Subject: Dry bath incubator for 96 microtubes

Hello,

We supply small molecular biology labs. Our customers do digests, lysis and denaturing in capped 1.5 ml microtubes and want a dry bath incubator with a lid. We expect to sell 1,500 a year for at least five years.

It must hold 96 tubes at one temperature, in four groups of 24 that are timed separately. The tubes are 10.8 mm across the body, 13 mm at the collar and 41 mm tall when capped. The range is 5 °C above the room to 100 °C, held within 1 °C. Empty, it should go from 25 to 100 °C in 15 minutes. If control fails, heating must stop before 130 °C and stay off until somebody services it.

Benches are crowded: at most 230 mm wide, 340 deep and 210 high with the lid shut, and no more than 6 kg. It runs on 230 V through a C14 inlet and a detachable cord. We'll have it tested to IEC 61010-1 and 61010-2-010.

Users wear gloves and often have one hand free. The lid should open with one finger, stay open, let them see the tubes, and survive a 20 N push at its edge. Keys should need no more than 5 N. The housing must stay below 60 °C.

Tubes leak. A 50 ml spill over them must not reach anything electrical and must wipe out with 70% ethanol. Whatever holds the tubes must come out for autoclaving at 121 °C.

Our works cost aim is €280, assembled and tested. We assemble in house and have a small sheet metal and machine shop. Around us are moulders, foundries, extruders, rubber and foam converters, platers, printers, spring makers and electronics assemblers.

Regards,
Product management

The designer's answer:

## What the brief turns into

The tubes need metal close around them, and that metal sets the heater. Four blocks of 0.32 kg and a 0.55 kg plate make 1.83 kg of aluminium. Heating it by 75 °C takes 1.83 × 900 × 75 = 124 kJ. In 15 minutes that is 137 W before losses, so I take 220 W.

The other hard cases are a spill above electrical parts, plastic touching 100 °C metal, and the push on the open lid. A 20 N push about 190 mm from the hinge is 3.8 N m.

## Fitting 96 tubes on a crowded bench

| Choice | Taken | Alternative | Why it loses |
|---|---|---|---|
| Block layout | two by two, 130 × 162 mm | four in a line | at least 260 mm long: too wide across the bench, and front to back it leaves 80 mm where panel, walls and hinge take 138 mm |
| Heat zones | one plate under all blocks | four heaters and controls | one temperature is asked for; four sets work against the €280 |
| Heater voltage | 24 V foil | mains foil, only a small supply | the foil under the wet well and the board behind the keys would carry mains |
| Housing | moulded | folded steel | dish, bosses and deck recess become extra operations on every unit |

The panel slopes down in front of the blocks. The power supply, 215 × 115 × 30 mm, lies flat on the base, with 41 mm of air between it and the clamp plate under the heater. The whole is 206 × 336 × 187 mm.

## Blocks that come out

Each block has 24 wells on a 16.5 × 13.5 mm pitch. The 13 mm collars clear each other by 0.5 mm along the tighter row. In a full block the cap hinges must be turned diagonally; a wider pitch would cost bench space.

The wells are 11 mm across, 0.1 mm clear of the tube all round, and 31 mm deep, so the collar stands 7.3 mm proud for gripping. Two M2.5 screws pull each block onto the plate. A knob with an M4 stud lifts it out.

## Heating, and stopping the heat

The plate is 9 mm aluminium. Its threaded holes are blind, drilled 7.6 mm deep, so no spill passes through them. A 110 × 150 mm foil is bonded underneath. Silicone foam 10 mm thick, squeezed to 6.5 mm by a clamp plate, backs and insulates it.

The foil draws 220 / 24 = 9.2 A, or 10.2 A if its resistance is 10% low. A stock 350 W supply gives 14.6 A.

A 120 °C bimetal cut-out with manual reset sits on the plate. It is rated 10 A, too little for a low-resistance foil, so it opens the coil of a relay that carries the heater current. The price is that a welded relay contact defeats it. The cut-out must break the foil's current itself, so it has to be a manual-reset type rated well above 10.2 A at 24 V DC. I have yet to find one that fits the plate, to lay heavier leads to it and to give the relay's coil another feed on the board.

## Keeping a spill above the electronics

The deck is one moulding with a well round the blocks. The well's rim presses 0.7 mm into a 3 mm silicone gasket on the heating plate, and bosses set that squeeze. All screws enter the deck from below in blind holes, so its wet face is unbroken.

Round the deck, the housing rim stands 3 to 7 mm higher and is open only at the back. Liquid in the seam stays outside a sponge seal and leaves down the rear wall.

From there it would run on to the inlet and plug, so a gutter is moulded across the wall. It is 20 mm wide and 10 mm deep and falls 1.5° to its open end, 98 mm to the side of the inlet. With 5 mm of water in it, that end passes about 1.7 × 0.02 × 0.005^1.5 = 0.000012 m³/s, or 12 ml/s, so 50 ml are gone in about 4 s. The closed end is square to the fall, so its inner face leans 10 × sin 1.5° = 0.26 mm over the gutter and would catch in the mould. It must be drafted the other way.

Four steel pillars carry the deck. A 5 mm sleeve on each passes the screw preload by the housing's 3 mm ledge and fixes the seal at 2 mm. The screws don't squeeze the ledge; it sees the seal's pressure and handling loads. A 3 mm air gap separates the hot well from the ledge; at the well's four screw bosses only about 0.3 mm is left. How warm the ABS gets there must be measured with the plate at 100 °C; if it would soften, the ledge must be cut back or the housing's plastic changed.

## A lid for one finger

The lid weighs about 0.17 kg. Its 1.7 N acts just under halfway to the front tab, so lifting takes about 0.8 N. It opens 105° and leans past its balance point on three bars of the deck. They touch it about 8 mm from the hinge line, so a 20 N push gives 3,800 / 8 = 475 N there. This is why the deck is glass-filled, the hinge lugs are solid round the pin and the lid's back wall is thickened and ribbed.

The push can also tip the instrument. With all feet under the housing it would do so at about 12 N when the blocks are out. The rear feet therefore stand on two lugs of the base that reach 36 mm behind the housing. That alone would give about 17 N, so a 0.67 kg steel plate is welded under the base between the front feet. Without the blocks 4.3 kg are left. Their 42 N act an estimated 168 mm ahead of the rear feet, and the push 322 mm from them: 42 × 168 / 322 = 22 N.

## Keys under one film

Fourteen switches sit behind one polycarbonate film with pads embossed 0.3 mm. Round each pad the film is unglued, so it can flex. Nominal play between film and switch is 0.25 mm. The tolerances of board, housing and film can use all of it up, and this is the panel's weak point. The film must get thinner and the play larger than those tolerances together; force and wear then have to be tried on samples with the play at its largest, where the film bends furthest. Polyester film would last longer under flexing; I chose polycarbonate for pads formed hot on a simple tool. Whether its life is enough is open until those trials, and if it cracks, polyester must replace it.

## Materials and processes at 1,500 a year

| Piece | Material | Process | What it asks of the shape |
|---|---|---|---|
| Housing | ABS V0 | injection moulding | 3 mm wall, draft, slides for side vents, for the sloping panel's holes and under the rear gutter |
| Deck | PBT-GF30 V0 | injection moulding, pin holes drilled | even walls, drafted well |
| Lid | clear blue PC | injection moulding | 2.5 mm wall, slides for tab and hinge bores |
| Blocks | aluminium 6061-T6 | milled, anodised | all wells from one side, flat underside |
| Heating plate | aluminium 6061-T6 | milled, anodised | blind holes, bare threads and underside |
| Clamp plate | aluminium 5052-H32 | laser cut | flat |
| Base, rear panel | steel DC01 | laser cut, panel bent, powder coated | one bend in all, bare earth points |
| Front weight | steel S235, 6 mm | laser cut, welded to the base and coated with it | flat, two holes for screw heads |
| Gasket, pad, deck seal | silicone, silicone foam, EPDM foam | die cut | flat, no thin webs |
| Window pane, label | PC, PET | die cut | flat |
| Overlay | PC film | printed, formed, routed | shallow sloped pads |
| Control board | FR4 | etched and assembled | wide copper for the heater |

Over five years 7,500 units share the three large moulds. Sheet parts stay laser cut because this volume doesn't need press tools. I mill the blocks because cast skin and pores would spoil the wells and the anodising.

Supply, display module, foil, cut-out, sensor, fused C14 inlet with switch, pillars, feet and fasteners are bought.

## Building it from two halves

1. Weld the earth stud and the front weight to the base and coat it. Fit feet, rear panel, supply and inlet, then wire the mains.
2. Join display and control board. Build the heating plate with sensor, cut-out, foil, pad, clamp plate and gasket.
3. Screw the board into the housing; fit pane and overlay.
4. Stick on the deck seal, add the deck and screw in the pillars. Screw the heating plate underneath and plug in its leads.
5. Connect plate earth and 24 V, lower this top half onto the base and screw the pillars from below.
6. Screw in the blocks, hang the lid on its two pins and add the label.
7. Test earth, insulation and every key; calibrate.

## Against the brief

| Target | Verdict |
|---|---|
| 96 tubes in four timed groups | places met: 4 × 24, a key and lamp each; cap hinges diagonal when full; the separate timing is the board's software, not shown here and to be tested |
| 5 °C over room to 100 °C, within 1 °C | to be tested |
| 25 to 100 °C in 15 min | to be tested; 9.4 min without losses, about 11 estimated with them |
| Heating stops before 130 °C and stays off | missed if the relay's contact welds: the 120 °C cut-out then can't stop the foil, and must be put into the foil's own circuit; with a sound relay, to be tested |
| 230 × 340 × 210 mm | met: 206 × 336 × 187 |
| 6 kg | met: 5.6 kg |
| 230 V, C14 inlet | met: 250 / (230 × 0.5) = 2.2 A even at a poor power factor of 0.5, under the 3.15 A fuse and the inlet's 10 A |
| IEC 61010-1 and 61010-2-010 | to be tested |
| Lid: one finger, stays open, see-through | met: about 0.8 N, rests at 105°, clear |
| 20 N on the open lid | strength of lid and hinge at 20 N to be tested; the instrument starts to tip at an estimated 22 N with the blocks out, or about 27 N with them in; 22 N is too close for an estimated centre of mass, so tipping is to be tested too, and the front weight made heavier if it fails |
| Keys at most 5 N | missed at the tolerance limit: 2.9 to 3.8 N estimated at nominal size, up to 7.6 N at worst, and a switch may be pressed too early; every key is tried at final test |
| Housing below 60 °C | to be tested |
| 50 ml spill kept from electrical parts | to be tested with a 50 ml spill; at the back the gutter leads water clear of inlet and plug; unplug at the wall before wiping |
| Wipes out with ethanol | missed in part: with the blocks lifted the plate can be wiped, but the 0.35 mm gap round its step and the eight screw holes can hold liquid: before release the gap must be closed or made wide enough to wipe, and the holes given plugs for cleaning |
| Tube holders autoclaved at 121 °C | to be tested for the life of the anodising; the blocks come out with two screws each |
| 1,500 a year | not shown: the processes suit it, but 4 × 1,500 = 6,000 blocks with 144,000 wells a year need milling; the shop's machine time must be worked out, and the blocks bought machined if it falls short |
| €280 works cost | not costed; parts, shop time, assembly, testing and the moulds' share must be added up before release; one heat zone, stock supply and display, and sheet parts without press tools serve it |

The changes to the cut-out, to the film with its play, to the gutter's closed end and to the gap round the plate's step, and the plugs for the screw holes, aren't in the model that follows. I hold its release for the cut-out, which guards the user, for the gap and the plugs, without which a spill can't be wiped out fully, and for the film and the gutter's end, because the housing's mould fixes the play and has to come free of that end.

design.py (build123d, millimetres) builds the pieces and their assembly, and ends with product, the parts list, where each made piece names the folder of its shop programs. Its other words: bodies: what moves as one, the first standing still; joins: how the copies of a body hold; joints: a tree, each at 0 in the pose drawn; after: joints that move first; holds_by: the pair that keeps a setting, or hand, or load; loose: taken away before the rest moves; stops: copies that meet at the end of a range; loops: pins that close a linkage; springs: their two ends; order: each copy with the way it comes from, and how far; show: about six seconds of the product at work; comes_out: pulls right out; along: threaded on before the wire is fixed; beside: lies by the product; tube: a soft hose that may be pinched shut; yearly: how many are made in a year; spec: the ratings, loads, sizes and flows of such a product; harnesses: wires and cables with their ends, holds and runs, cut to length. Part 1 of 2:

FILE: design.py
"""Dry bath incubator: four blocks of 24 microtube wells under a hinged lid."""
from functools import cache
from math import cos, radians, sin, tan

from build123d import *


LOW = (Align.CENTER, Align.CENTER, Align.MIN)
HIGH = (Align.CENTER, Align.CENTER, Align.MAX)


def lean(height, angle):
    return height * tan(radians(angle))


def pairs(*spots):
    """Each spot and its mirror image across the middle."""
    return [(side * x, y) for x, y in spots for side in (-1, 1)]


# Housing; x = y = 0 is the middle of the four blocks
WALL = 3
HEM_Z = 8
BODY_HALF, BODY_DRAFT = 103, 5
NOSE_HALF, NOSE_DRAFT = 98.5, 4
FRONT_Y, FRONT_DRAFT, FRONT_BOW, FRONT_R = -193, 7.5, 4, 30
REAR_Y, REAR_DRAFT, REAR_R = 107, 3, 6
SHOULDER_Y, SHOULDER_R = (-124, -102), 40  # where the nose widens into the body
RIM_Z, RIM_FALL, BROW_R, EDGE_R = 141.5, 1.2, 40, 4.5
VENT_W, VENT_L, VENT_LEAN, VENT_PITCH, VENT_COUNT = 4.2, 19, 17, 8.8, 7
VENT_Y, VENT_Z, VENT_GROUP, VENT_ROW = -41, 40.5, 88, 27
ARCH_W, ARCH_Z, ARCH_R = 160, 88, 11
GUTTER_L, GUTTER_W, GUTTER_H, GUTTER_WALL, GUTTER_FALL = 172, 24, 12.5, 2.5, 1.5
GUTTER = Plane((-GUTTER_L / 2, 101, 95), (0, 1, 0), (cos(radians(GUTTER_FALL)), 0, sin(radians(GUTTER_FALL))))  # at its low, open end
RIB, RIB_X, RIB_Y = 1.8, 45, -183.5

# Panel: u across, v up the slope from the display's middle
SLOPE, PANEL_Y, PANEL_Z = 37, -133, 115.5
PANEL = Plane((0, PANEL_Y, PANEL_Z), (1, 0, 0), (0, -sin(radians(SLOPE)), cos(radians(SLOPE))))
PANEL_WALL, DISH, BEVEL = 2.5, 1.2, 4.5
OVERLAY_HALF, OVERLAY_TOP, OVERLAY_BOTTOM, EMBOSS = 81, 30, -52.5, 0.3
FILM = 0.254
VIEW_W, VIEW_H = 66, 13.5
KEY_W, KEY_L, ARROW_L, ARROW_GAP = 10, 20.5, 22.5, 11
ZONE_PITCH, ZONE_V, LAMP_V = 15, 16, 24
SIDE_U, UPPER_V, LOWER_V, ARROW_PITCH = 58, 4, -28.5, 23
LAMP_D = 2.5
ZONE_KEYS = pairs((2 * ZONE_PITCH, ZONE_V), (ZONE_PITCH, ZONE_V))
WORD_KEYS = pairs((SIDE_U, UPPER_V), (SIDE_U, LOWER_V))
ARROW_KEYS = [(k * ARROW_PITCH, LOWER_V) for k in (-1, 0, 1)]
SWITCHES = WORD_KEYS + ZONE_KEYS + [(u, v + side * ARROW_GAP / 2) for u, v in ARROW_KEYS for side in (1, -1)]
LAMPS = [(k * ZONE_PITCH, LAMP_V) for k in range(-2, 3)]
PANE_W, PANE_H, PANE_V, PANE_T = 80, 38, 8, 1
KEY_RELIEF, RELIEF_DEPTH = 1.5, 0.5  # the film lies free and unglued so far round each pad
OPENINGS, OPENING_R, PILOT = [([(0, 0)], (VIEW_W + 1, VIEW_H + 2)), (SWITCHES + LAMPS, (4.4, 4.4))], 0.8, 1.75

# Control board and display module
PCB, BOARD_W, BOARD_TOP, BOARD_BOTTOM = 1.6, 140, 29, -48
SWITCH_H, KEY_PLAY, KEY_TRAVEL = 7, 0.25, 0.25
BOARD_DEPTH = SWITCH_H + KEY_PLAY - EMBOSS
BOARD_SCREWS = pairs((1.5 * ZONE_PITCH, LAMP_V), (66, -12), (ARROW_PITCH / 2, LOWER_V))
SUPPLY_PLUG, HEATER_PLUG = (-55.5, -35.5), (-39.5, -35.5)  # pin 1 of each Mega-Fit header
PLUG_PEGS = [(u + step, v - 6) for (u, v), steps in ((SUPPLY_PLUG, (-10.9, 5.2)), (HEATER_PLUG, (-6.2, 6.2))) for step in steps]
LCD_W, LCD_H, BEZEL_W, BEZEL_H, BEZEL_T, LCD_GAP = 80, 36, 71.3, 24.3, 7.6, 3  # 1602 module
LCD_SCREWS = pairs((37.5, 15.5), (37.5, -15.5))
LCD_PINS = [(2.54 * k - 32, 15.5) for k in range(16)]

# Chassis
FOOT_H, BASE_T, SHEET = 10, 2, 1.5
BASE_Z = FOOT_H + BASE_T
HEEL_Y, HEEL_R, HEEL_L = 133, 10, 40  # the rear feet stand on lugs that leave through the housing's rear arch
FEET = pairs((80, -160), (68, HEEL_Y))
WEIGHT_W, WEIGHT_L, WEIGHT_T, WEIGHT_Y = 132, 110, 6, -129  # under the base, between the front feet
BACK_Y, BACK_W, BACK_H, FLANGE = 98.5, 168, 80, 18
BACK_SCREWS, EARTH = pairs((70, 87.5)), (-8, 87.5)
FLANGE_HOLES = [(BACK_SCREWS, 4.5), ([EARTH], 6)]
HOOK_Y, HOOK_Z, HOOK_LEAD = BACK_Y - SHEET - 0.5, BASE_Z + BACK_H - 9, 3
RIBS = [((RIB_X, RIB_Y - 6), 12, BASE_Z, 50), (((ARCH_W + RIB) / 2 - 0.5, BACK_Y + 7), 12, BASE_Z, 105),  # the housing's ribs that stand on the base
        ((RIB_X, HOOK_Y - 3), 6, HOOK_Z, 39), ((RIB_X, BACK_Y), 10, BASE_Z + BACK_H + 1, 31.5)]  # its hooks over the rear panel
INLET_X, INLET_Z, INLET_CUT = 38, 33.5, (47.5, 27.5)
SUPPLY = Plane((-12, -73, BASE_Z), (0, 1, 0), (0, 0, 1))
SUPPLY_L, SUPPLY_W, SUPPLY_H, SUPPLY_STEP, FAN_D, TERMINAL_PITCH, TERMINAL_ROW, TERMINAL_Z = 215, 115, 30, 17, 60, 9.5, 87, 17
SUPPLY_SCREWS = pairs((75, -25), (75, 25))  # M4; a screw must stay short of 4 deep
TERMINALS = [((SUPPLY_L - SUPPLY_STEP) / 2, 3 + (k + 0.5) * TERMINAL_PITCH - SUPPLY_W / 2) for k in range(9)]  # L, N, earth, 3 x minus, 3 x plus
TIES, CROSS_TIES, TIE_SPAN = [(-87, 15), (-87, -92)], [(40, 49), (-45, 72)], 7
PILLAR_X, PILLAR_L, PILLAR_STUD, WASHER_T, SLEEVE_D = 74.3, 108, 12, 0.8, 6
PILLARS = pairs((PILLAR_X, -62), (PILLAR_X, 75))
SEAL_T, SEAL_GAP = 3, 2
LEDGE_Z = BASE_Z + PILLAR_L + WASHER_T + WALL
SKIRT_Z = LEDGE_Z + SEAL_GAP

# Blocks: wells are the standard "tube 1.5 hole"
BLOCK_W, BLOCK_L, BLOCK_GAP = 65, 81, 0.2
BLOCK_H, WELL_DEPTH = 33, 31
WELL_D, WELL_TIP_R, WELL_CONE, LEAD_IN = 11, 3, 10, 0.5
WELL_PITCH, WELL_COUNT = (16.5, 13.5), (4, 6)
CONE_Z = WELL_TIP_R - WELL_DEPTH - WELL_TIP_R / sin(radians(WELL_CONE)) + WELL_D / 2 / tan(radians(WELL_CONE))
BLOCK_SCREW_Y, HEAD_D, HEAD_DEPTH, BLOCK_HOLE, LIFT_DEPTH = 37.1, 5, 2.6, 2.9, 8
BLOCKS = pairs((BLOCK_W / 2, -BLOCK_L / 2), (BLOCK_W / 2, BLOCK_L / 2))
BLOCK_SCREWS = [(x, y + side * BLOCK_SCREW_Y) for x, y in BLOCKS for side in (-1, 1)]

# Deck
DECK_Z, DECK_HALF, DECK_FRONT, DECK_REAR, DECK_BOW, DECK_R, DECK_WALL = 136, 80.5, -96, 100, 3.5, 21, 2.8
BAY_W, BAY_L = 2 * BLOCK_W + 1, 2 * BLOCK_L + 1

# Heating plate and what hangs under it
PLATE_Z = DECK_Z - BLOCK_H
PLATE_W, PLATE_L, PLATE_T, EAR_R, POST_X = 139, 171, 9, 5, 73.5
PLATE_SCREWS = pairs((POST_X, -40), (POST_X, 40))
REBATE_W, REBATE_H = 5, 4
GASKET_W, GASKET_T, GASKET_SQUEEZE, GASKET_GRIP = 4, 3, 0.7, 0.6  # soft sheet, 30 Shore A
FOIL_W, FOIL_L, FOIL_T, HATCH, PAD_T = 110, 150, 1.5, 42, 10
CLAMP_W, CLAMP_T, CLAMP_GAP = 136, 3, 8
CLAMP_SCREWS, CLAMP_TIES = pairs((60, -45), (60, 45)), pairs((60, -66))
CUTOUT_Y, CUTOUT_PITCH, SENSOR, PLATE_EARTH = -7, 24, (0, 12), (-55, 78.5)
LEAD_X, LEAD_TIE_Y = -25, -102
CUTOUT_SCREWS = pairs((CUTOUT_PITCH / 2, CUTOUT_Y))
UNDER_SCREWS = CLAMP_SCREWS + CUTOUT_SCREWS + [SENSOR, PLATE_EARTH]
TAP_DEPTH, DRILL_DEPTH, SINK_D = 6.8, 7.6, 3.5
UNDER_Z = PLATE_Z - PLATE_T

# Lid
LID_HALF, LID_FRONT, LID_REAR, LID_BOW, LID_DRAFT = 78, -90, 94, 3.5, 4
LID_WALL, LID_R, LID_REAR_R, LID_EDGE_R = 2.5, 20, 12, 8
CROWN = [(LID_FRONT, 169), (20, 187), (LID_REAR, 182)]
LABEL_W, LABEL_L, LABEL_R, LABEL_T = 73, 40, 7, 0.2
LABEL = Plane((0, 5, 183.5)).rotated((3.5, 0, 0))
TAB_W, TAB_Z, TAB_Y = 27, 156.5, -94
SCOOP_DEPTH, SCOOP_WALL = 2.2, 1.5
HINGE_X, HINGE_Y, HINGE_Z, HINGE_W, LUG_W, KNUCKLE_R, PIN_D = 42, LID_REAR + 2, 141.5, 28, 9, 4, 3
BORE_D, LEAF_T, LEAF_RIB = 3.4, 4, 10
OPENING, STOP_REACH = 105, (12, 15.3)  # the stops meet the lid so far above its rim
STOPS = [(0, 30), *pairs((48.5, 41))]  # middle and width


def plan(z, half, front, rear, bow, front_r, rear_r, nose=None):
    """An outline from above with a bowed front; with nose, its front part is narrower."""
    side = [(nose, front + bow), (nose, SHOULDER_Y[0]), (half, SHOULDER_Y[1])] if nose else [(half, front + bow)]
    side.append((half, rear))
    with BuildSketch(Plane.XY.offset(z)) as outline:
        with BuildLine():
            ThreePointArc((-side[0][0], front + bow), (0, front), side[0])
            Polyline(*side, *[(-x, y) for x, y in reversed(side)])
        make_face()
        for (x, y), radius in zip(side, [front_r, SHOULDER_R, SHOULDER_R, rear_r] if nose else [front_r, rear_r]):
            fillet(outline.vertices().filter_by(lambda v: abs(abs(v.X) - x) + abs(v.Y - y) < 0.01), radius)
    return outline.sketch


def housing_plan(z, inset):
    h = z - HEM_Z
    return plan(z, BODY_HALF - lean(h, BODY_DRAFT) - inset, FRONT_Y + lean(h, FRONT_DRAFT) + inset, REAR_Y - lean(h, REAR_DRAFT) - inset,
                FRONT_BOW, FRONT_R - inset, max(REAR_R - inset, 1), NOSE_HALF - lean(h, NOSE_DRAFT) - inset)


def deck_plan(z, grow, rear=DECK_REAR):
    return plan(z, DECK_HALF + grow, DECK_FRONT - grow, rear + grow, DECK_BOW, DECK_R + grow, 4 + grow)


def overlay_plan(grow=0):
    top, bottom = (OVERLAY_HALF - 2.5, OVERLAY_TOP), (OVERLAY_HALF - 6.5, OVERLAY_BOTTOM + 2.5)
    with BuildSketch() as outline:
        with BuildLine():
            for side in (-1, 1):
                ThreePointArc((side * top[0], top[1]), (side * OVERLAY_HALF, -5), (side * bottom[0], bottom[1]))
            ThreePointArc((-bottom[0], bottom[1]), (0, OVERLAY_BOTTOM), bottom)
            Line((-top[0], top[1]), top)
        make_face()
        fillet(outline.vertices().group_by(Axis.Y)[-1], 13)
        fillet(outline.vertices().group_by(Axis.Y)[0], 18)
        if grow:
            offset(amount=grow)
    return outline.sketch


def housing_body(wall, panel_height):
    """The drafted walls under the sloping panel and the rim, `wall` inside the outer skin."""
    start = PANEL.from_local_coords((0, -90, panel_height))
    rise = (RIM_Z - wall - lean(start.Y, RIM_FALL) - start.Z) / (lean(1, SLOPE) + lean(1, RIM_FALL))
    brow, end = (start.Y + rise, start.Z + lean(rise, SLOPE)), REAR_Y + 10
    with BuildPart() as body:
        loft([housing_plan(HEM_Z - wall, wall), housing_plan(RIM_Z + 8, wall)], ruled=True)
        with BuildSketch(Plane.YZ) as side:
            Polygon((start.Y, 0), (end, 0), (end, RIM_Z - wall - lean(end, RIM_FALL)), brow, (start.Y, start.Z), align=None)
            fillet(side.vertices().sort_by(Axis.Y)[-1], BROW_R - wall)
        extrude(amount=BODY_HALF + 10, both=True, mode=Mode.INTERSECT)
    return body.part


@cache
def housing_skin():
    """The housing as a solid, with the dish for the overlay and the recess for the deck."""
    with BuildPart() as skin:
        add(housing_body(0, DISH))
        top = skin.faces().filter_by(lambda face: face.normal_at().Z > 0.5).edges()
        fillet([edge for edge in top if top.count(edge) == 1], EDGE_R)
        loft([PANEL * overlay_plan(0.3), PANEL.offset(2 * DISH) * overlay_plan(2 * BEVEL)], ruled=True, mode=Mode.SUBTRACT)
        loft([deck_plan(z, grow, REAR_Y + 10) for z, grow in ((LEDGE_Z, 0.2), (DECK_Z, 0.5), (RIM_Z + 4, 3))], ruled=True, mode=Mode.SUBTRACT)
    return skin.part


@cache
def housing_room():
    """The hollow inside, less the deck's tub, the board's bosses and the ribs."""
    with BuildPart() as room:
        add(housing_body(WALL, -PANEL_WALL))
        loft([deck_plan(z, grow, REAR_Y + 10) for z, grow in ((LEDGE_Z - WALL, 2.6), (RIM_Z + 4, 4.6))], ruled=True, mode=Mode.SUBTRACT)
        for u, v in BOARD_SCREWS:
            with BuildSketch(PANEL.offset(-BOARD_DEPTH)), Locations((u, v)):
                RectangleRounded(5, 5, 2)
            with BuildSketch(PANEL.offset(-1.5)), Locations((u, v + 2.2)):
                RectangleRounded(5.3, 9.6, 2)
            loft(mode=Mode.SUBTRACT)
        for spot, length, z, height in RIBS:
            with BuildSketch(Plane.XY.offset(z)), Locations(*pairs(spot)):
                Rectangle(RIB, length)
            extrude(amount=height, taper=-0.5, mode=Mode.SUBTRACT)
        with BuildSketch(Plane.YZ), Locations((HOOK_Y + 0.1, HOOK_Z)):  # the hooks' lead-in
            Polygon((0, 0), (0, 2 * HOOK_LEAD), (-HOOK_LEAD, 0), align=None)
        extrude(amount=RIB_X + RIB, both=True)
    return room.part


def ledge_opening():
    """Room for the deck's well with an air gap round it, for its bosses, and for the pillars' sleeves."""
    with BuildSketch() as opening:
        RectangleRounded(BAY_W + 12, BAY_L + 12, 6)
        for spots, d in ((PLATE_SCREWS, 8), (PILLARS, SLEEVE_D + 0.4)):
            for x, y in spots[1::2]:
                with Locations((0, y)):
                    SlotCenterToCenter(2 * x, d)
    return opening.sketch


def housing_ports():
    """The rear arch and the opening in the ledge."""
    with BuildPart() as ports:
        with BuildSketch(Plane.XZ.offset(-BACK_Y + 2)) as arch, Locations((0, ARCH_Z)):
            Trapezoid(ARCH_W, ARCH_Z, 89.4, align=(Align.CENTER, Align.MAX))
            fillet(arch.vertices().group_by(Axis.Y)[-1], ARCH_R)
        extrude(amount=-15)
        with BuildSketch(Plane.XY.offset(LEDGE_Z - WALL - 1)):
            add(ledge_opening())
        extrude(amount=WALL + 2)
    return ports.part


def housing_vents():
    """Both side walls' slots."""
    slots = [(VENT_Y + group * VENT_GROUP + (k - VENT_COUNT // 2) * VENT_PITCH + lean(up, VENT_LEAN), VENT_Z + up)
             for group in (0, 1) for up in (-VENT_ROW / 2, VENT_ROW / 2) for k in range(VENT_COUNT)]
    with BuildPart() as vents:
        with BuildSketch(Plane.YZ.offset(BODY_HALF - 12)), Locations(*slots):
            SlotCenterToCenter(VENT_L, VENT_W, rotation=90 - VENT_LEAN)
        extrude(amount=15)
        mirror(about=Plane.YZ)
    return vents.part


def long_keys(grow=0):
    with BuildSketch() as keys:
        for spots, length, angle in ((WORD_KEYS, KEY_L, 0), (ARROW_KEYS, ARROW_L, 90)):
            with Locations(*spots):
                SlotOverall(length + 2 * grow, KEY_W + 2 * grow, rotation=angle)
    return keys.sketch


def panel_holes():
    """Under the overlay: the pane's seat, the keys' reliefs, and openings for display, keys and lamps."""
    with BuildPart() as holes:
        with BuildSketch(PANEL.offset(1)):
            for spots, size in OPENINGS:
                with Locations(*spots):
                    RectangleRounded(*size, OPENING_R)
        extrude(amount=-PANEL_WALL - 1.5)
        with BuildSketch(PANEL.offset(-PANE_T)), Locations((0, PANE_V)):
            RectangleRounded(PANE_W + 0.4, PANE_H + 0.4, 2.2)
        extrude(amount=PANE_T + 0.2, taper=-40)
        with BuildSketch(PANEL.offset(-RELIEF_DEPTH)):
            add(long_keys(KEY_RELIEF))
        extrude(amount=RELIEF_DEPTH + 0.2, taper=-40)
    return holes.part


def housing_gutter():
    """It catches what runs down the rear wall and leads it away from the inlet."""
    with BuildPart() as gutter:
        with BuildSketch(GUTTER):
            Polygon((0, 0), (GUTTER_W, 0), (GUTTER_W - 0.2, GUTTER_H), (GUTTER_W - GUTTER_WALL, GUTTER_H),
                    (GUTTER_W - GUTTER_WALL - 0.2, GUTTER_WALL), (0, GUTTER_WALL), align=None)
        extrude(amount=GUTTER_L)
        with BuildSketch(GUTTER.offset(GUTTER_L)):  # its closed end
            Polygon((0, 0), (GUTTER_W, 0), (GUTTER_W - 0.2, GUTTER_H), (0, GUTTER_H), align=None)
        extrude(amount=-GUTTER_WALL)
    return gutter.part


def make_housing():
    with BuildPart() as housing:
        add(housing_skin())
        for hollow in (housing_room(), housing_ports(), housing_vents(), panel_holes()):
            add(hollow, mode=Mode.SUBTRACT)
        add(housing_gutter())
        with BuildSketch(PANEL), Locations(*BOARD_SCREWS):
            Circle(PILOT / 2)
        extrude(amount=-BOARD_DEPTH, mode=Mode.SUBTRACT)
    return housing.part


def key_pads(height):
    """The overlay's face as a solid with its top at `height`, with its embossed pads."""
    with BuildPart() as pads:
        with BuildSketch(Plane.XY.offset(height)):
            add(overlay_plan())
        extrude(amount=-height - 1)
        with BuildSketch(Plane.XY.offset(height)):
            with Locations(*ZONE_KEYS):
                Circle(KEY_W / 2)
            add(long_keys())
        extrude(amount=EMBOSS, taper=45)
    return pads.part


def overlay_blank():
    with BuildSketch() as blank:
        add(overlay_plan())
        Rectangle(VIEW_W, VIEW_H, mode=Mode.SUBTRACT)
        with Locations(*LAMPS):
            Circle(LAMP_D / 2, mode=Mode.SUBTRACT)
    return blank.sketch


def make_overlay():
    with BuildPart() as overlay:
        extrude(overlay_blank(), amount=FILM + EMBOSS)
        add(key_pads(FILM), mode=Mode.INTERSECT)
        add(key_pads(0), mode=Mode.SUBTRACT)
    return overlay.part


def make_pane():
    with BuildPart() as pane:
        with BuildSketch():
            with Locations((0, PANE_V)):
                RectangleRounded(PANE_W, PANE_H, 2)
            with Locations(*pairs((1.5 * ZONE_PITCH, ZONE_V - 1))):  # the timer keys' reliefs, clear of the lamps
                SlotCenterToCenter(ZONE_PITCH, KEY_W + 2 * KEY_RELIEF, mode=Mode.SUBTRACT)
        extrude(amount=PANE_T)
    return pane.part


def make_board():
    with BuildPart() as board:
        with BuildSketch():
            with Locations((0, (BOARD_TOP + BOARD_BOTTOM) / 2)):
                RectangleRounded(BOARD_W, BOARD_TOP - BOARD_BOTTOM, 3)
            RectangleRounded(BEZEL_W + 1, BEZEL_H + 0.7, 1, mode=Mode.SUBTRACT)
            for spots, d in ((BOARD_SCREWS, 2.5), (LCD_SCREWS, 2.2), (PLUG_PEGS, 3)):
                with Locations(*spots):
                    Circle(d / 2, mode=Mode.SUBTRACT)
        extrude(amount=PCB)
    return board.part


def make_deck(drilled=True):
    under, rim_z = DECK_Z - DECK_WALL, PLATE_Z - REBATE_H + GASKET_T - GASKET_SQUEEZE
    with BuildPart() as deck:
        loft([deck_plan(SKIRT_Z, -0.2), deck_plan(DECK_Z, 0)], ruled=True)
        loft([deck_plan(SKIRT_Z, -DECK_WALL + 0.2), deck_plan(under, -DECK_WALL)], ruled=True, mode=Mode.SUBTRACT)
        with BuildSketch(Plane.XY.offset(under)):  # the well round the blocks
            RectangleRounded(BAY_W + 2 * WALL, BAY_L + 2 * WALL, WALL + 0.5)
        extrude(amount=rim_z - under, taper=0.6)
        with BuildSketch(Plane.XY.offset(under)), Locations(*PLATE_SCREWS):  # bosses that limit the gasket's squeeze
            Circle(3.8)
        extrude(amount=PLATE_Z - under, taper=0.6)
        with BuildSketch(Plane.XY.offset(under)), Locations(*pairs(*[(BAY_W / 2 + 4.5, y) for _, y in PLATE_SCREWS[::2]])):
            Rectangle(6, 3)
        extrude(amount=PLATE_Z + 4 - under, taper=0.6)
        with BuildSketch(Plane.XY.offset(under)):
            with Locations(*PILLARS):
                Circle(4.6)
            with Locations(*pairs(*[(DECK_HALF - DECK_WALL, y) for _, y in PLATE_SCREWS[::2]])):  # webs from the plate's bosses to the skirt
                Rectangle(3, 4.4)
        extrude(amount=SKIRT_Z - under, taper=0.6)
        with BuildSketch(Plane.XY.offset(DECK_Z)):
            RectangleRounded(BAY_W, BAY_L, 0.6)
        extrude(amount=-BLOCK_H - REBATE_H, taper=-0.6, mode=Mode.SUBTRACT)
        for spots, z, d, draft in ((PLATE_SCREWS, PLATE_Z, 3, 0.6), (PILLARS, SKIRT_Z, 5, 0)):
            with BuildSketch(Plane.XY.offset(z)), Locations(*spots):
                Circle(d / 2)
            extrude(amount=under - z, taper=draft, mode=Mode.SUBTRACT)
        for x in (-HINGE_X, HINGE_X):
            with BuildSketch(Plane.YZ.offset(x)):
                Polygon(*[(HINGE_Y + side * r, z) for side, r, z in ((-1, KNUCKLE_R, DECK_Z), (1, KNUCKLE_R, DECK_Z), (1, KNUCKLE_R - 0.2, HINGE_Z), (-1, KNUCKLE_R - 0.2, HINGE_Z))], align=None)
                with Locations((HINGE_Y, HINGE_Z)):
                    Circle(KNUCKLE_R - 0.2)
            extrude(amount=LUG_W / 2, both=True)
            with BuildSketch(Plane.XY.offset(under)), Locations((x, HINGE_Y - 0.5)):  # its foot is cored from below
                Rectangle(3.4, 3.4)
            extrude(amount=HINGE_Z - PIN_D - under, taper=1, mode=Mode.SUBTRACT)
            with BuildSketch(Plane.XY.offset(under)), Locations((x, BAY_L / 2 + 1.5)), GridLocations(LUG_W - RIB, 0, 2, 1):  # ribs from well to skirt
                Rectangle(RIB, DECK_REAR - BAY_L / 2 - 3, align=(Align.CENTER, Align.MIN))
            extrude(amount=LEDGE_Z + SEAL_T + 0.3 - under, taper=0.6)
        back = Location((HINGE_Y, HINGE_Z), -OPENING) * Location((LID_REAR - HINGE_Y, DECK_Z - HINGE_Z), LID_DRAFT)
        near, far = (tuple((back * Pos(0, up)).position)[:2] for up in STOP_REACH)
        for x, width in STOPS:  # the open lid's back lies on these bars
            with BuildSketch(Plane.YZ.offset(x)):
                Polygon((DECK_REAR - 1.6, under), (far[0], under), (far[0] + 0.1, DECK_Z), far, near, (near[0] - 0.1, DECK_Z), (DECK_REAR - 1.6, DECK_Z), align=None)
            extrude(amount=width / 2, both=True)
        if drilled:
            with Locations(Location((0, HINGE_Y, HINGE_Z), (0, 90, 0))):
                Cylinder(PIN_D / 2, 2 * HINGE_X + HINGE_W, mode=Mode.SUBTRACT)
    return deck.part


@cache
def lid_body(wall):
    """The hood as a solid, `wall` inside its outer skin, with the label's recess."""
    with BuildPart() as body:
        sections = [(z, wall + lean(z - DECK_Z, LID_DRAFT)) for z in (DECK_Z - wall, CROWN[1][1] + 3)]
        loft([plan(z, LID_HALF - cut, LID_FRONT + cut, LID_REAR - cut, LID_BOW, LID_R - wall, LID_REAR_R - wall) for z, cut in sections], ruled=True)
        with BuildSketch(Plane.YZ):
            with BuildLine():
                arc = ThreePointArc(*[(y, z - wall) for y, z in CROWN])
                Polyline(arc @ 1, (LID_REAR, 0), (LID_FRONT, 0), arc @ 0)
            make_face()
        extrude(amount=LID_HALF + 5, both=True, mode=Mode.INTERSECT)
        fillet(body.faces().sort_by(Axis.Z)[-1].edges(), LID_EDGE_R - wall)
        with BuildSketch(LABEL.offset(-wall)):
            RectangleRounded(LABEL_W + 2 + wall, LABEL_L + 2 + wall, LABEL_R + 1 + wall / 2)
        extrude(amount=6, taper=-35, mode=Mode.SUBTRACT)
    return body.part


def lid_room():
    """The hollow inside, less the ribbed leaves that carry each hinge's load up the back wall, and the back of the finger scoop."""
    with BuildPart() as room:
        add(lid_body(LID_WALL))
        with BuildSketch(Plane.XY.offset(DECK_Z - LID_WALL)), Locations(*pairs((HINGE_X, LID_REAR))):
            Rectangle(HINGE_W, 2 * LEAF_T)
            with GridLocations(HINGE_W - RIB, 0, 2, 1):
                Rectangle(RIB, 2 * LEAF_RIB)
        extrude(amount=55, taper=-0.5, mode=Mode.SUBTRACT)
        with BuildSketch(Plane.XY.offset(DECK_Z - LID_WALL)), Locations((0, LID_FRONT)):
            RectangleRounded(TAB_W + 2 * LID_WALL, 2 * (SCOOP_DEPTH + SCOOP_WALL), 1)
        extrude(amount=TAB_Z - DECK_Z + 3 * LID_WALL, taper=-0.5, mode=Mode.SUBTRACT)
    return room.part


def lid_tab():
    with BuildPart() as tab:
        with BuildSketch(Plane.XY.offset(TAB_Z)) as outline, Locations((0, TAB_Y)):
            Rectangle(TAB_W, LID_FRONT + LID_WALL - TAB_Y, align=(Align.CENTER, Align.MIN))
            fillet(outline.vertices().group_by(Axis.Y)[0], 2.5)
        extrude(amount=LID_WALL, taper=4)
    return tab.part


def lid_scoop():
    """Room for a fingertip under the tab."""
    with BuildPart() as scoop:
        with BuildSketch(Plane.XY.offset(DECK_Z)), Locations((0, LID_FRONT + SCOOP_DEPTH)):
            Trapezoid(TAB_W + 1, SCOOP_DEPTH, 80, align=(Align.CENTER, Align.MAX))
        extrude(amount=TAB_Z - DECK_Z)
    return scoop.part


def lid_knuckles():
    with BuildPart() as knuckles:
        for x, _ in pairs((HINGE_X + (HINGE_W + LUG_W + 0.6) / 4, 0), (HINGE_X - (HINGE_W + LUG_W + 0.6) / 4, 0)):
            with BuildSketch(Plane.YZ.offset(x)), Locations((HINGE_Y, HINGE_Z)):
                Circle(KNUCKLE_R)
                Rectangle(KNUCKLE_R, 2 * KNUCKLE_R, align=(Align.MAX, Align.CENTER))
                Circle(BORE_D / 2, mode=Mode.SUBTRACT)
            extrude(amount=(HINGE_W - LUG_W - 0.6) / 4, both=True)
    return knuckles.part


def lid_notches():
    """Room in the back wall for the deck's lugs."""
    with BuildPart() as notches:
        with Locations(*[(x, LID_REAR, HINGE_Z + KNUCKLE_R + 0.5) for x in (-HINGE_X, HINGE_X)]):
            Box(LUG_W + 0.6, 10, 11, align=HIGH)
    return notches.part


def make_lid():
    with BuildPart() as lid:
        add(lid_body(0))
        add([lid_room(), lid_scoop(), lid_notches()], mode=Mode.SUBTRACT)
        add([lid_tab(), lid_knuckles()])
    return lid.part


def make_label():
    with BuildPart() as label:
        with BuildSketch():
            RectangleRounded(LABEL_W, LABEL_L, LABEL_R)
        extrude(amount=LABEL_T)
    return label.part


def cone_tipped(radius, tip_r, tip_z, top):
    """A microtube's shape: straight from its `top` outline down to a cone with a round tip."""
    angle, centre = radians(WELL_CONE), tip_z + tip_r
    knee = (tip_r * cos(angle), centre - tip_r * sin(angle))
    with BuildPart() as shape:
        with BuildSketch(Plane.XZ):
            with BuildLine():
                RadiusArc((0, tip_z), knee, -tip_r)
                Polyline(knee, (radius, knee[1] + (radius - knee[0]) / tan(angle)), *top, (0, top[-1][1]), (0, tip_z))
            make_face()
        revolve(axis=Axis.Z)
    return shape.part


def make_block():
    """Its top lies on z = 0."""
    well = cone_tipped(WELL_D / 2, WELL_TIP_R, -WELL_DEPTH, [(WELL_D / 2, -LEAD_IN), (WELL_D / 2 + LEAD_IN, 0)])
    with BuildPart() as block:
        Box(BLOCK_W - BLOCK_GAP, BLOCK_L - BLOCK_GAP, BLOCK_H, align=HIGH)
        with GridLocations(*WELL_PITCH, *WELL_COUNT):
            add(well, mode=Mode.SUBTRACT)
        with Locations((0, -BLOCK_SCREW_Y), (0, BLOCK_SCREW_Y)):
            CounterBoreHole(BLOCK_HOLE / 2, HEAD_D / 2, HEAD_DEPTH)
        CounterSinkHole(2, 2.4, LIFT_DEPTH, 90)  # M4, for the lifter
        Hole(1.65, LIFT_DEPTH + 2)
    return block.part


def bay_frame(grow, width):
    with BuildSketch() as frame:
        for out, mode in ((grow + width, Mode.ADD), (grow, Mode.SUBTRACT)):
            RectangleRounded(BAY_W + 2 * out, BAY_L + 2 * out, 1.5 + out, mode=mode)
    return frame.sketch


def make_plate():
    """Its top lies on z = 0, and stands up into the deck's well inside a rebate for the gasket."""
    with BuildPart() as plate:
        with BuildSketch() as outline:
            RectangleRounded(PLATE_W, PLATE_L, 3)
            with Locations(*[(0, y) for _, y in PLATE_SCREWS[::2]]):
                SlotCenterToCenter(2 * POST_X, 2 * EAR_R)
            fillet(outline.vertices().filter_by(lambda v: abs(abs(v.X) - PLATE_W / 2) < 0.01 and abs(v.Y) < PLATE_L / 2 - 5), 3.5)
        extrude(amount=-PLATE_T)
        extrude(bay_frame(0, REBATE_W), amount=-REBATE_H, mode=Mode.SUBTRACT)
        with Locations(*PLATE_SCREWS):
            Hole(2)
        for z, align, spots, d, core in ((0, HIGH, BLOCK_SCREWS, 2.5, 2.05), (-PLATE_T, LOW, UNDER_SCREWS, 3, 2.5)):
            with Locations((0, 0, z)), Locations(*spots):
                Cylinder(d / 2, TAP_DEPTH, align=align, mode=Mode.SUBTRACT)
                Cylinder(core / 2, DRILL_DEPTH, align=align, mode=Mode.SUBTRACT)
        with Locations(*BLOCK_SCREWS):
            Cone(0, SINK_D / 2, SINK_D / 2, align=HIGH, mode=Mode.SUBTRACT)
    return plate.part


def make_gasket():
    """Cut small, so that it is stretched round the plate's step and stays there."""
    with BuildPart() as gasket:
        extrude(bay_frame(-GASKET_GRIP, GASKET_W), amount=GASKET_T)
    return gasket.part


def make_deck_seal():
    with BuildPart() as seal:
        with BuildSketch():
            add(deck_plan(0, 0.1))
            add(ledge_opening(), mode=Mode.SUBTRACT)
        extrude(amount=SEAL_T)
    return seal.part


def make_layer(width, thickness):
    """Foil, pad and clamp plate: a sheet with a hatch for the cut-out and the sensor."""
    with BuildPart() as layer:
        with BuildSketch():
            RectangleRounded(width, FOIL_L, 4)
            RectangleRounded(HATCH, HATCH, 4, mode=Mode.SUBTRACT)
        extrude(amount=thickness)
    return layer.part


def make_pad():
    return make_layer(FOIL_W, PAD_T)


def make_clamp_plate():
    with BuildPart() as plate:
        add(make_layer(CLAMP_W, CLAMP_T))
        with BuildSketch(), Locations((LEAD_X, LEAD_TIE_Y - 8)):  # the tongue that the foil's leads are tied to
            RectangleRounded(18, 45, 4, align=(Align.CENTER, Align.MIN))
        extrude(amount=CLAMP_T)
        with BuildSketch():
            with Locations(*CLAMP_SCREWS):
                Circle(1.7)
            with Locations(*CLAMP_TIES, (LEAD_X, LEAD_TIE_Y)), GridLocations(2 * CLAMP_T, 0, 2, 1):
                SlotOverall(7, CLAMP_T, rotation=90)
        extrude(amount=CLAMP_T, mode=Mode.SUBTRACT)
    return plate.part


def make_base():
    with BuildPart() as base:
        with BuildSketch():
            add(housing_plan(BASE_Z, WALL + 0.6).moved(Pos(0, 0, -BASE_Z)))
            with Locations(*[(x, HEEL_Y - HEEL_L / 2) for x, _ in FEET[2:]]):
                SlotCenterToCenter(HEEL_L, 2 * HEEL_R, rotation=90)
            with Locations(*FEET, *BACK_SCREWS, *PILLARS, *[tuple(SUPPLY.from_local_coords(spot))[:2] for spot in SUPPLY_SCREWS]):
                Circle(2.25, mode=Mode.SUBTRACT)
            with Locations(*TIES), GridLocations(TIE_SPAN, 0, 2, 1):
                SlotOverall(6, 2.5, rotation=90, mode=Mode.SUBTRACT)
            with Locations(*CROSS_TIES), GridLocations(0, TIE_SPAN, 1, 2):
                SlotOverall(6, 2.5, mode=Mode.SUBTRACT)
        extrude(amount=BASE_T)
    return base.part


def make_front_weight():
    """Its top lies on z = 0; two holes leave the heads of the supply's front screws free."""
    with BuildPart() as weight:
        with BuildSketch():
            with Locations((0, WEIGHT_Y)):
                RectangleRounded(WEIGHT_W, WEIGHT_L, 4)
            with Locations(*[tuple(SUPPLY.from_local_coords(spot))[:2] for spot in SUPPLY_SCREWS[::2]]):
                Circle(6, mode=Mode.SUBTRACT)
        extrude(amount=-WEIGHT_T)
    return weight.part


def make_rear_panel():
    with BuildPart() as panel:
        with BuildSketch(Plane.YZ) as section, Locations((BACK_Y, BASE_Z)):
            Polygon((0, 0), (0, BACK_H), (-SHEET, BACK_H), (-SHEET, SHEET), (-FLANGE, SHEET), (-FLANGE, 0), align=None)
            for inset in (0, SHEET):
                fillet(section.vertices().sort_by_distance((BACK_Y - inset, BASE_Z + inset))[0], 2 * SHEET - inset)
        extrude(amount=BACK_W / 2, both=True)
        with Locations((INLET_X, BACK_Y, INLET_Z)):
            Box(INLET_CUT[0], 3 * SHEET, INLET_CUT[1], mode=Mode.SUBTRACT)
        for spots, d in FLANGE_HOLES:
            with Locations((0, 0, BASE_Z)), Locations(*spots):
                Cylinder(d / 2, SHEET, align=LOW, mode=Mode.SUBTRACT)
    return panel.part


# Bought parts
PAN = {2: (4, 1.6), 2.2: (4.2, 1.8), 3: (5.6, 2.4), 3.5: (6.6, 2.9), 4: (8, 3.1)}
POLES = [(-7, -11.5), (7, -11.5), (0, -15.5)]  # IEC 60320 C14: L, N, earth
ROCKER_Y, INLET_DEPTH, FLANGE_NUT_H, STUD_L = 14, 24, 4.6, 20
KNOB_H, LIFTER_L = 12, 40

# The inlet's two-pole switch: in each pole a sprung plunger sits in the cup of a contact blade, and throws it over dead centre
ROCKER_Z, ROCKER_W, ROCKER_TILT = 2, 12.6, 9
ROCKER_POLES, ROCKER_WELL, TRUNNION_D, PIVOT_PLAY = (-3.5, 3.5), 4.4, 1.2, 0.02
STEM_D, STEM_L, PLUNGER_D, NECK_D, NECK_L = 4, 6, 2, 1.4, 1.2
SPRING_SEAT, SPRING_L, SPRING_FREE, SPRING_WIRE, SPRING_RATE = 1, 4, 6, 0.25, 1.06  # 7 active coils
BLADE_T, BLADE_H, BLADE_ARM, BLADE_FOOT_R, BLADE_TILT, CONTACT_GAP = 3, 3, 5, 0.6, 25, 3
PLUNGER_REACH = BLADE_H * sin(radians(BLADE_TILT)) / sin(radians(ROCKER_TILT))
BLADE_DEPTH = PLUNGER_REACH * cos(radians(ROCKER_TILT)) + BLADE_H * cos(radians(BLADE_TILT))
ROCKER_TABS = [(x, ROCKER_Y + y) for y in ROCKER_POLES for x in (-4, 4)]


def make_screw(d, length, socket=False):
    head_d, head_h = (1.8 * d, d) if socket else PAN[d]
    with BuildPart() as screw:
        Cylinder(head_d / 2, head_h, align=LOW)
        fillet(screw.edges().sort_by(Axis.Z)[-1], head_h * (0.1 if socket else 0.5))
        Cylinder(d / 2, length, align=HIGH)
        with BuildSketch(Plane.XY.offset(head_h)):
            if socket:
                RegularPolygon(0.4 * d, 6, major_radius=False)
            else:
                Rectangle(d, d / 4)
                Rectangle(d / 4, d)
        extrude(amount=-head_h / 2, mode=Mode.SUBTRACT)
    return screw.part


def make_round(d, length, bore=0, hexagon=False):
    """Pins, sleeves, washers, inserts and nuts."""
    with BuildPart() as piece:
        with BuildSketch():
            RegularPolygon(d / 2, 6, major_radius=False, rotation=30) if hexagon else Circle(d / 2)
            if bore:
                Circle(bore / 2, mode=Mode.SUBTRACT)
        extrude(amount=length)
    return piece.part


def make_hinge_pin():
    """ISO 8751: it springs out against the lug's drilled hole and runs free in the lid."""
    with BuildPart() as pin:
        add(make_round(PIN_D, HINGE_W, 2.2))
        chamfer(pin.edges().filter_by(GeomType.CIRCLE).group_by(SortBy.RADIUS)[-1], 0.2)
    return pin.part


def make_lifter():
    with BuildPart() as lifter:
        Cylinder(8, KNOB_H, align=LOW)
        with PolarLocations(8.5, 12):
            Cylinder(1.2, KNOB_H, align=LOW, mode=Mode.SUBTRACT)
        Cylinder(2, KNOB_H + LIFTER_L, align=LOW)
        chamfer(lifter.edges().sort_by(Axis.Z)[-1], 0.4)
    return lifter.part


def make_hex_key():
    with BuildPart() as key:
        with BuildLine():
            FilletPolyline((0, 0), (51, 0), (51, 17), radius=3)
        with BuildSketch(Plane.YZ):
            RegularPolygon(1, 6, major_radius=False)
        sweep()
    return key.part


def make_lock_nut():
    with BuildPart() as nut:
        add(make_round(7, 3.2, hexagon=True))
        Cylinder(3.3, 5, align=LOW)
        Hole(2)
    return nut.part


def make_flange_nut():
    with BuildPart() as nut:
        add(make_round(7, FLANGE_NUT_H, hexagon=True))
        Cylinder(5, 0.8, align=LOW)
        Hole(2)
    return nut.part


def make_stud():
    with BuildPart() as stud:
        Cylinder(2.75, 1, align=LOW)
        chamfer(stud.edges().sort_by(Axis.Z)[-1], 0.25)
        Cylinder(1.77, 2, align=LOW)
        with Locations((0, 0, 2)):
            Cylinder(2, STUD_L - 2, align=LOW)
        chamfer(stud.edges().sort_by(Axis.Z)[-1], 0.42)
    return stud.part


def make_pillar():
    with BuildPart() as pillar:
        add(make_round(7, PILLAR_L, hexagon=True))
        Cylinder(2, PILLAR_L + PILLAR_STUD, align=LOW)
        Cylinder(2, 10, align=LOW, mode=Mode.SUBTRACT)
    return pillar.part


def make_foot():
    with BuildPart() as foot:
        Cone(8.5, 10, FOOT_H, align=LOW)
        fillet(foot.edges().sort_by(Axis.Z)[0], 1)
        Cylinder(2.15, FOOT_H, align=LOW, mode=Mode.SUBTRACT)
        Cylinder(4.5, FOOT_H - 2.8, align=LOW, mode=Mode.SUBTRACT)
    return foot.part


def make_supply():
    """Its length lies along x, with the terminals at +x."""
    edge, row = SUPPLY_L / 2 - SUPPLY_STEP, TERMINALS[4][1]
    with BuildPart() as supply:
        with Locations((-SUPPLY_STEP / 2, 0, 0)):
            Box(SUPPLY_L - SUPPLY_STEP, SUPPLY_W, SUPPLY_H, align=LOW)
        Box(SUPPLY_L, SUPPLY_W, 1.5, align=LOW)
        with Locations((edge + SUPPLY_STEP / 2 - 1, row, 0)):
            Box(SUPPLY_STEP - 2, TERMINAL_ROW, TERMINAL_Z, align=LOW)
            with GridLocations(0, TERMINAL_PITCH, 1, len(TERMINALS) + 1):
                Box(SUPPLY_STEP - 2, 1.5, SUPPLY_H - 5, align=LOW)
        with Locations((0, 0, TERMINAL_Z)), Locations(*TERMINALS):
            Cylinder(TERMINAL_PITCH * 0.35, 2.5, align=LOW)
            with Locations((0, 0, 2.5)):
                Box(TERMINAL_PITCH * 0.6, 1, 1.6, mode=Mode.SUBTRACT)
        with Locations(Location((edge, SUPPLY_W / 2 - 5, SUPPLY_H / 2), (0, 90, 0))):
            Cylinder(2.5, 4, align=LOW)  # trims the output voltage
        with BuildSketch(Plane.XY.offset(SUPPLY_H)):
            with Locations((FAN_D / 2 + 8 - SUPPLY_L / 2, 0)):
                for ring in (1, 0.78, 0.56):
                    Circle(ring * FAN_D / 2)
                    Circle(ring * FAN_D / 2 - 4, mode=Mode.SUBTRACT)
                Rectangle(FAN_D, 3, mode=Mode.SUBTRACT)
                Rectangle(3, FAN_D, mode=Mode.SUBTRACT)
            with Locations((26.5, 0)), GridLocations(8, 8, 14, 12):
                Circle(2.5)
        extrude(amount=-1, mode=Mode.SUBTRACT)
        with Locations(*SUPPLY_SCREWS):
            Cylinder(2, 4, align=LOW, mode=Mode.SUBTRACT)
    return supply.part


def make_terminal_cover():
    corner = (Align.MAX, Align.CENTER, Align.MAX)
    with BuildPart() as cover, Locations((SUPPLY_L / 2, TERMINALS[4][1], SUPPLY_H - 0.5)):
        Box(SUPPLY_STEP - 0.3, TERMINAL_ROW, 1.2, align=corner)
        Box(1.2, TERMINAL_ROW, 7, align=corner)
    return cover.part


def rocker_room():
    """About the rocker's pivot: its well, whose floor takes a hard push once the blades have landed, and a chamber for each pole."""
    with BuildPart() as room:
        with Locations((0, 0, -ROCKER_WELL)):
            Box(19.2, 13, 9, align=LOW)
        Cylinder(TRUNNION_D / 2 + PIVOT_PLAY, ROCKER_W + 2.4, rotation=(90, 0, 0))
        for y in ROCKER_POLES:
            with Locations((0, y, 0)):
                Box(2 * STEM_D, STEM_D + 0.6, STEM_L + 1, align=HIGH)
            with BuildSketch(Plane.XZ.offset(-y)), Locations((0, -BLADE_DEPTH)):
                Rectangle(2 * BLADE_ARM + 1.5, BLADE_DEPTH, align=(Align.CENTER, Align.MIN))
                Circle(BLADE_FOOT_R + PIVOT_PLAY)
                with GridLocations(BLADE_ARM, 0, 2, 1):
                    Rectangle(CONTACT_GAP, CONTACT_GAP)
            extrude(amount=BLADE_T / 2 + 0.1, both=True)
    return room.part


def make_inlet():
    with BuildPart() as inlet:
        with BuildSketch():
            RectangleRounded(31, 51.5, 2)
        extrude(amount=3)
        with BuildSketch():
            RectangleRounded(INLET_CUT[1] - 0.4, INLET_CUT[0] - 0.4, 2)
        extrude(amount=-INLET_DEPTH)
        with BuildSketch(Plane.XY.offset(3)), Locations((0, -13.5)):
            Polygon((-7.3, -8.3), (7.3, -8.3), (12.3, -3.3), (12.3, 8.3), (-12.3, 8.3), (-12.3, -3.3), align=None)
        extrude(amount=-16.5, mode=Mode.SUBTRACT)
        for (x, y), length in zip(POLES, (12.5, 12.5, 15.5)):  # earth makes first
            with Locations((x, y, -14)):
                Box(2, 4, length, align=LOW)
        with Locations(*[(x, y, -INLET_DEPTH) for x, y in POLES + ROCKER_TABS]):
            Box(0.8, 4.8, 8, align=HIGH)
        with Locations((0, ROCKER_Y, ROCKER_Z)):
            add(rocker_room(), mode=Mode.SUBTRACT)
        with BuildSketch(Plane.XY.offset(3)), Locations((0, 0.8)):  # the fuse drawer
            Rectangle(24, 9)
            Rectangle(23, 8, mode=Mode.SUBTRACT)
            Rectangle(7, 2.5)
        extrude(amount=-1.5, mode=Mode.SUBTRACT)
        with BuildSketch(Plane.XZ):  # snaps
            Polygon(*[(INLET_CUT[1] / 2 + x, -SHEET - z) for x, z in ((-0.5, 0.1), (-0.5, 7), (0.8, 0.1))], align=None)
            mirror(about=Plane.YZ)
        extrude(amount=4, both=True)
    return inlet.part


def make_rocker():
    with BuildPart() as rocker:
        with BuildSketch(Plane.XZ):
            Polygon((-8.2, -3), (8.2, -3), (8.8, 3.2), (0, 1.8), (-8.8, 3.2), align=None)
        extrude(amount=ROCKER_W / 2, both=True)
        Cylinder(TRUNNION_D / 2, ROCKER_W + 2, rotation=(90, 0, 0))
        with Locations(*[(0, y, SPRING_SEAT) for y in ROCKER_POLES]):
            Cylinder(STEM_D / 2, SPRING_SEAT + STEM_L, align=HIGH)
            Cylinder(PLUNGER_D / 2 + 0.05, SPRING_SEAT + STEM_L, align=HIGH, mode=Mode.SUBTRACT)
    return rocker.part


def make_plunger():
    """The middle of its ball is the origin."""
    with BuildPart() as plunger:
        Sphere(PLUNGER_D / 2)
        Cylinder(NECK_D / 2, NECK_L, align=LOW)
        with Locations((0, 0, NECK_L)):
            Cylinder(PLUNGER_D / 2, PLUNGER_REACH + SPRING_SEAT - SPRING_L - NECK_L, align=LOW)
    return plunger.part


def make_blade():
    """It rocks on its round foot at the origin, until an arm lies flat on the contact or the rest."""
    x, z = BLADE_ARM * cos(radians(BLADE_TILT)), BLADE_ARM * sin(radians(BLADE_TILT))
    with BuildPart() as blade:
        with BuildSketch(Plane.XZ):
            Polygon((0, 0), (x, z), (x, BLADE_H), (-x, BLADE_H), (-x, z), align=None)
            Circle(BLADE_FOOT_R)
        extrude(amount=BLADE_T / 2, both=True)
        with Locations((0, 0, BLADE_H)):  # the cup for the plunger's ball
            Sphere(PLUNGER_D / 2 + PIVOT_PLAY, mode=Mode.SUBTRACT)
    return blade.part

def make_foil():
    with BuildPart() as foil:
        add(make_layer(FOIL_W, FOIL_T))
        with Locations((LEAD_X, -FOIL_L / 2, FOIL_T)):  # the patch that the leads leave
            Box(16, 8, FOIL_T, align=(Align.CENTER, Align.MAX, Align.MAX))
        with Locations((LEAD_X, -FOIL_L / 2 - 4.5, 0)):
            Box(16, 7, 4, align=HIGH)
    return foil.part


def make_cutout():
    with BuildPart() as cutout:
        with BuildSketch():
            SlotCenterToCenter(CUTOUT_PITCH, 8)
            Circle(10)
            with GridLocations(CUTOUT_PITCH, 0, 2, 1):
                Circle(1.7, mode=Mode.SUBTRACT)
        extrude(amount=-0.7)
        Cylinder(7.5, 11, align=HIGH)
        Cylinder(1.5, 16, align=HIGH)  # reset button
        with GridLocations(12, 0, 2, 1):
            Box(0.8, 6.3, 20, align=HIGH)
    return cutout.part


def make_sensor():
    with BuildPart() as sensor:
        Cylinder(1.5, 4.5, align=LOW)
        with Locations((0, 0, -6)):
            add(make_round(6, 6, hexagon=True))
    return sensor.part


def make_switch():
    with BuildPart() as switch:
        Box(6, 6, 3.5, align=LOW)
        with GridLocations(0, 4.5, 1, 2):
            Box(9, 0.7, 0.3, align=LOW)
        with Locations((0, 0, 3.5)):
            Cylinder(1.85, 2.6, mode=Mode.SUBTRACT)
    return switch.part


def make_button():
    with BuildPart() as button:
        with Locations((0, 0, SWITCH_H)):
            Cylinder(1.75, SWITCH_H - 2.7, align=HIGH)
        chamfer(button.edges().sort_by(Axis.Z)[-1], 0.15)
    return button.part


def make_lcd_board():
    with BuildPart() as board:
        Box(LCD_W, LCD_H, PCB, align=HIGH)
        for spots, d in ((LCD_SCREWS, 2.5), (LCD_PINS, 1)):
            with Locations(*spots):
                Hole(d / 2)
        Box(BEZEL_W, BEZEL_H, BEZEL_T, align=LOW)
        with Locations((0, 0, BEZEL_T)):
            Box(64.5, 16, 2, align=HIGH, mode=Mode.SUBTRACT)
        add(make_lcd_screen(), mode=Mode.SUBTRACT)
    return board.part


def make_lcd_screen():
    with BuildPart() as screen, Locations((0, 0, BEZEL_T - 2)):
        Box(68, 20, 1.7, align=LOW)
    return screen.part


def make_header():
    with BuildPart() as header:
        for k, spot in enumerate(LCD_PINS):
            with Locations((*spot, LCD_GAP)):
                Box(0.64, 0.64, 7, align=HIGH)
                with Locations((0, (-1) ** k, 0)):
                    Box(0.64, 2.64, 0.64, align=HIGH)
                with Locations((0, 0, -0.8)):
                    Box(2.54, 2.54, 2, align=HIGH)
    return header.part


def make_tube():
    """A capped 1.5 ml tube, its tip on z = 0."""
    return cone_tipped(5.4, 2.9, 0, [(5.4, 38.3), (6.5, 38.3), (6.5, 39.5), (6, 39.5), (6, 41)])


def places(spots, z, frame=Plane.XY, flip=False):
    return [frame.location * Location((x, y, z), (180 * flip, 0, 0)) for x, y in spots]


INLET = Plane((INLET_X, BACK_Y, INLET_Z), (0, 0, 1), (0, 1, 0))
PIVOT = INLET.location * Pos(0, ROCKER_Y, ROCKER_Z)
ROCKER = Plane(PIVOT * Rot(0, -ROCKER_TILT, 0))
BLADES = Plane(PIVOT * Location((0, 0, -BLADE_DEPTH), (0, BLADE_TILT, 0)))
STEMS = [(0, y) for y in ROCKER_POLES]
BOARD, LCD = PANEL.offset(-BOARD_DEPTH - PCB), PANEL.offset(-BOARD_DEPTH - PCB - LCD_GAP)
TUBE = (BLOCK_W / 2 + WELL_PITCH[0] / 2, BLOCK_L / 2 + WELL_PITCH[1] / 2, DECK_Z - WELL_DEPTH)
CLAMP_Z = UNDER_Z - CLAMP_GAP - CLAMP_T
RING_T, TOOTH_T = 1, 0.4
NUT_Z = [BASE_Z + SHEET + k * (FLANGE_NUT_H + RING_T) for k in range(3)]  # a nut each for the rear panel, the inlet's earth and the plate's

if __name__ == "__main__":
    block, foot, pillar, switch, pin = make_block(), make_foot(), make_pillar(), make_switch(), make_hinge_pin()
    m4_short, m4_long, m3_short, m3_long, m2 = (make_screw(*size) for size in ((4, 5), (4, 10), (3, 5), (3, 16), (2, 8)))
    block_screw, plate_screw, board_screw = make_screw(2.5, 35, socket=True), make_screw(3.5, 19), make_screw(2.2, 6.5)
    flange_nut, m2_nut, insert = make_flange_nut(), make_round(4, 1.6, 2, True), make_round(5, -6, 4)
    lock_nut, washer, sleeve = make_lock_nut(), make_round(9, WASHER_T, 4.3), make_round(SLEEVE_D, WALL + SEAL_GAP, 4.2)
    button, lcd_spacer, clamp_spacer = make_button(), make_round(4, LCD_GAP, 2.2), make_round(6, CLAMP_GAP, 3.2)
    plunger, blade, spring = make_plunger(), make_blade(), make_round(PLUNGER_D, SPRING_L, PLUNGER_D - 2 * SPRING_WIRE)
    assembly = Compound(children=[
        Pos(0, 0, FOOT_H) * make_base(),  # Base-1
        Pos(0, 0, FOOT_H) * make_front_weight(),  # Front weight-1
        make_housing(),  # Housing-1
        make_deck(),  # Deck-1
        Pos(0, 0, LEDGE_Z) * make_deck_seal(),  # Deck seal-1
        make_lid(),  # Lid-1
        LABEL.location * make_label(),  # Label-1
        *[Location((x - HINGE_W / 2, HINGE_Y, HINGE_Z), (0, 90, 0)) * pin for x in (-HINGE_X, HINGE_X)],  # Hinge pin
        *[at * block for at in places(BLOCKS, DECK_Z)],  # Block
        *[at * block_screw for at in places(BLOCK_SCREWS, DECK_Z - HEAD_DEPTH)],  # Block screw
        Pos(TUBE) * make_tube(),  # Tube-1
        Pos(-70, HEEL_Y + 21, 0) * make_lifter(),  # Block lifter-1
        Pos(-56, HEEL_Y + 12, 1) * make_hex_key(),  # Hex key-1
        Pos(0, 0, PLATE_Z) * make_plate(),  # Heating plate-1
        Pos(0, 0, PLATE_Z - REBATE_H) * make_gasket(),  # Gasket-1
        *[at * plate_screw for at in places(PLATE_SCREWS, UNDER_Z, flip=True)],  # Plate screw
        Pos(0, 0, UNDER_Z - FOIL_T) * make_foil(),  # Foil heater-1
        Pos(0, 0, UNDER_Z - CLAMP_GAP) * make_pad(),  # Insulating pad-1
        Pos(0, 0, CLAMP_Z) * make_clamp_plate(),  # Clamp plate-1
        *[at * clamp_spacer for at in places(CLAMP_SCREWS, UNDER_Z - CLAMP_GAP)],  # Clamp spacer
        *[at * m3_long for at in places(CLAMP_SCREWS, CLAMP_Z, flip=True)],  # Clamp screw
        Pos(0, CUTOUT_Y, UNDER_Z) * make_cutout(),  # Thermal cutout-1
        *[at * m3_short for at in places(CUTOUT_SCREWS, UNDER_Z - 0.7, flip=True)],  # Cutout screw
        Pos(*SENSOR, UNDER_Z) * make_sensor(),  # Sensor-1
        Pos(*PLATE_EARTH, UNDER_Z - TOOTH_T) * make_round(6, TOOTH_T, 3.2),  # Earth washer-1
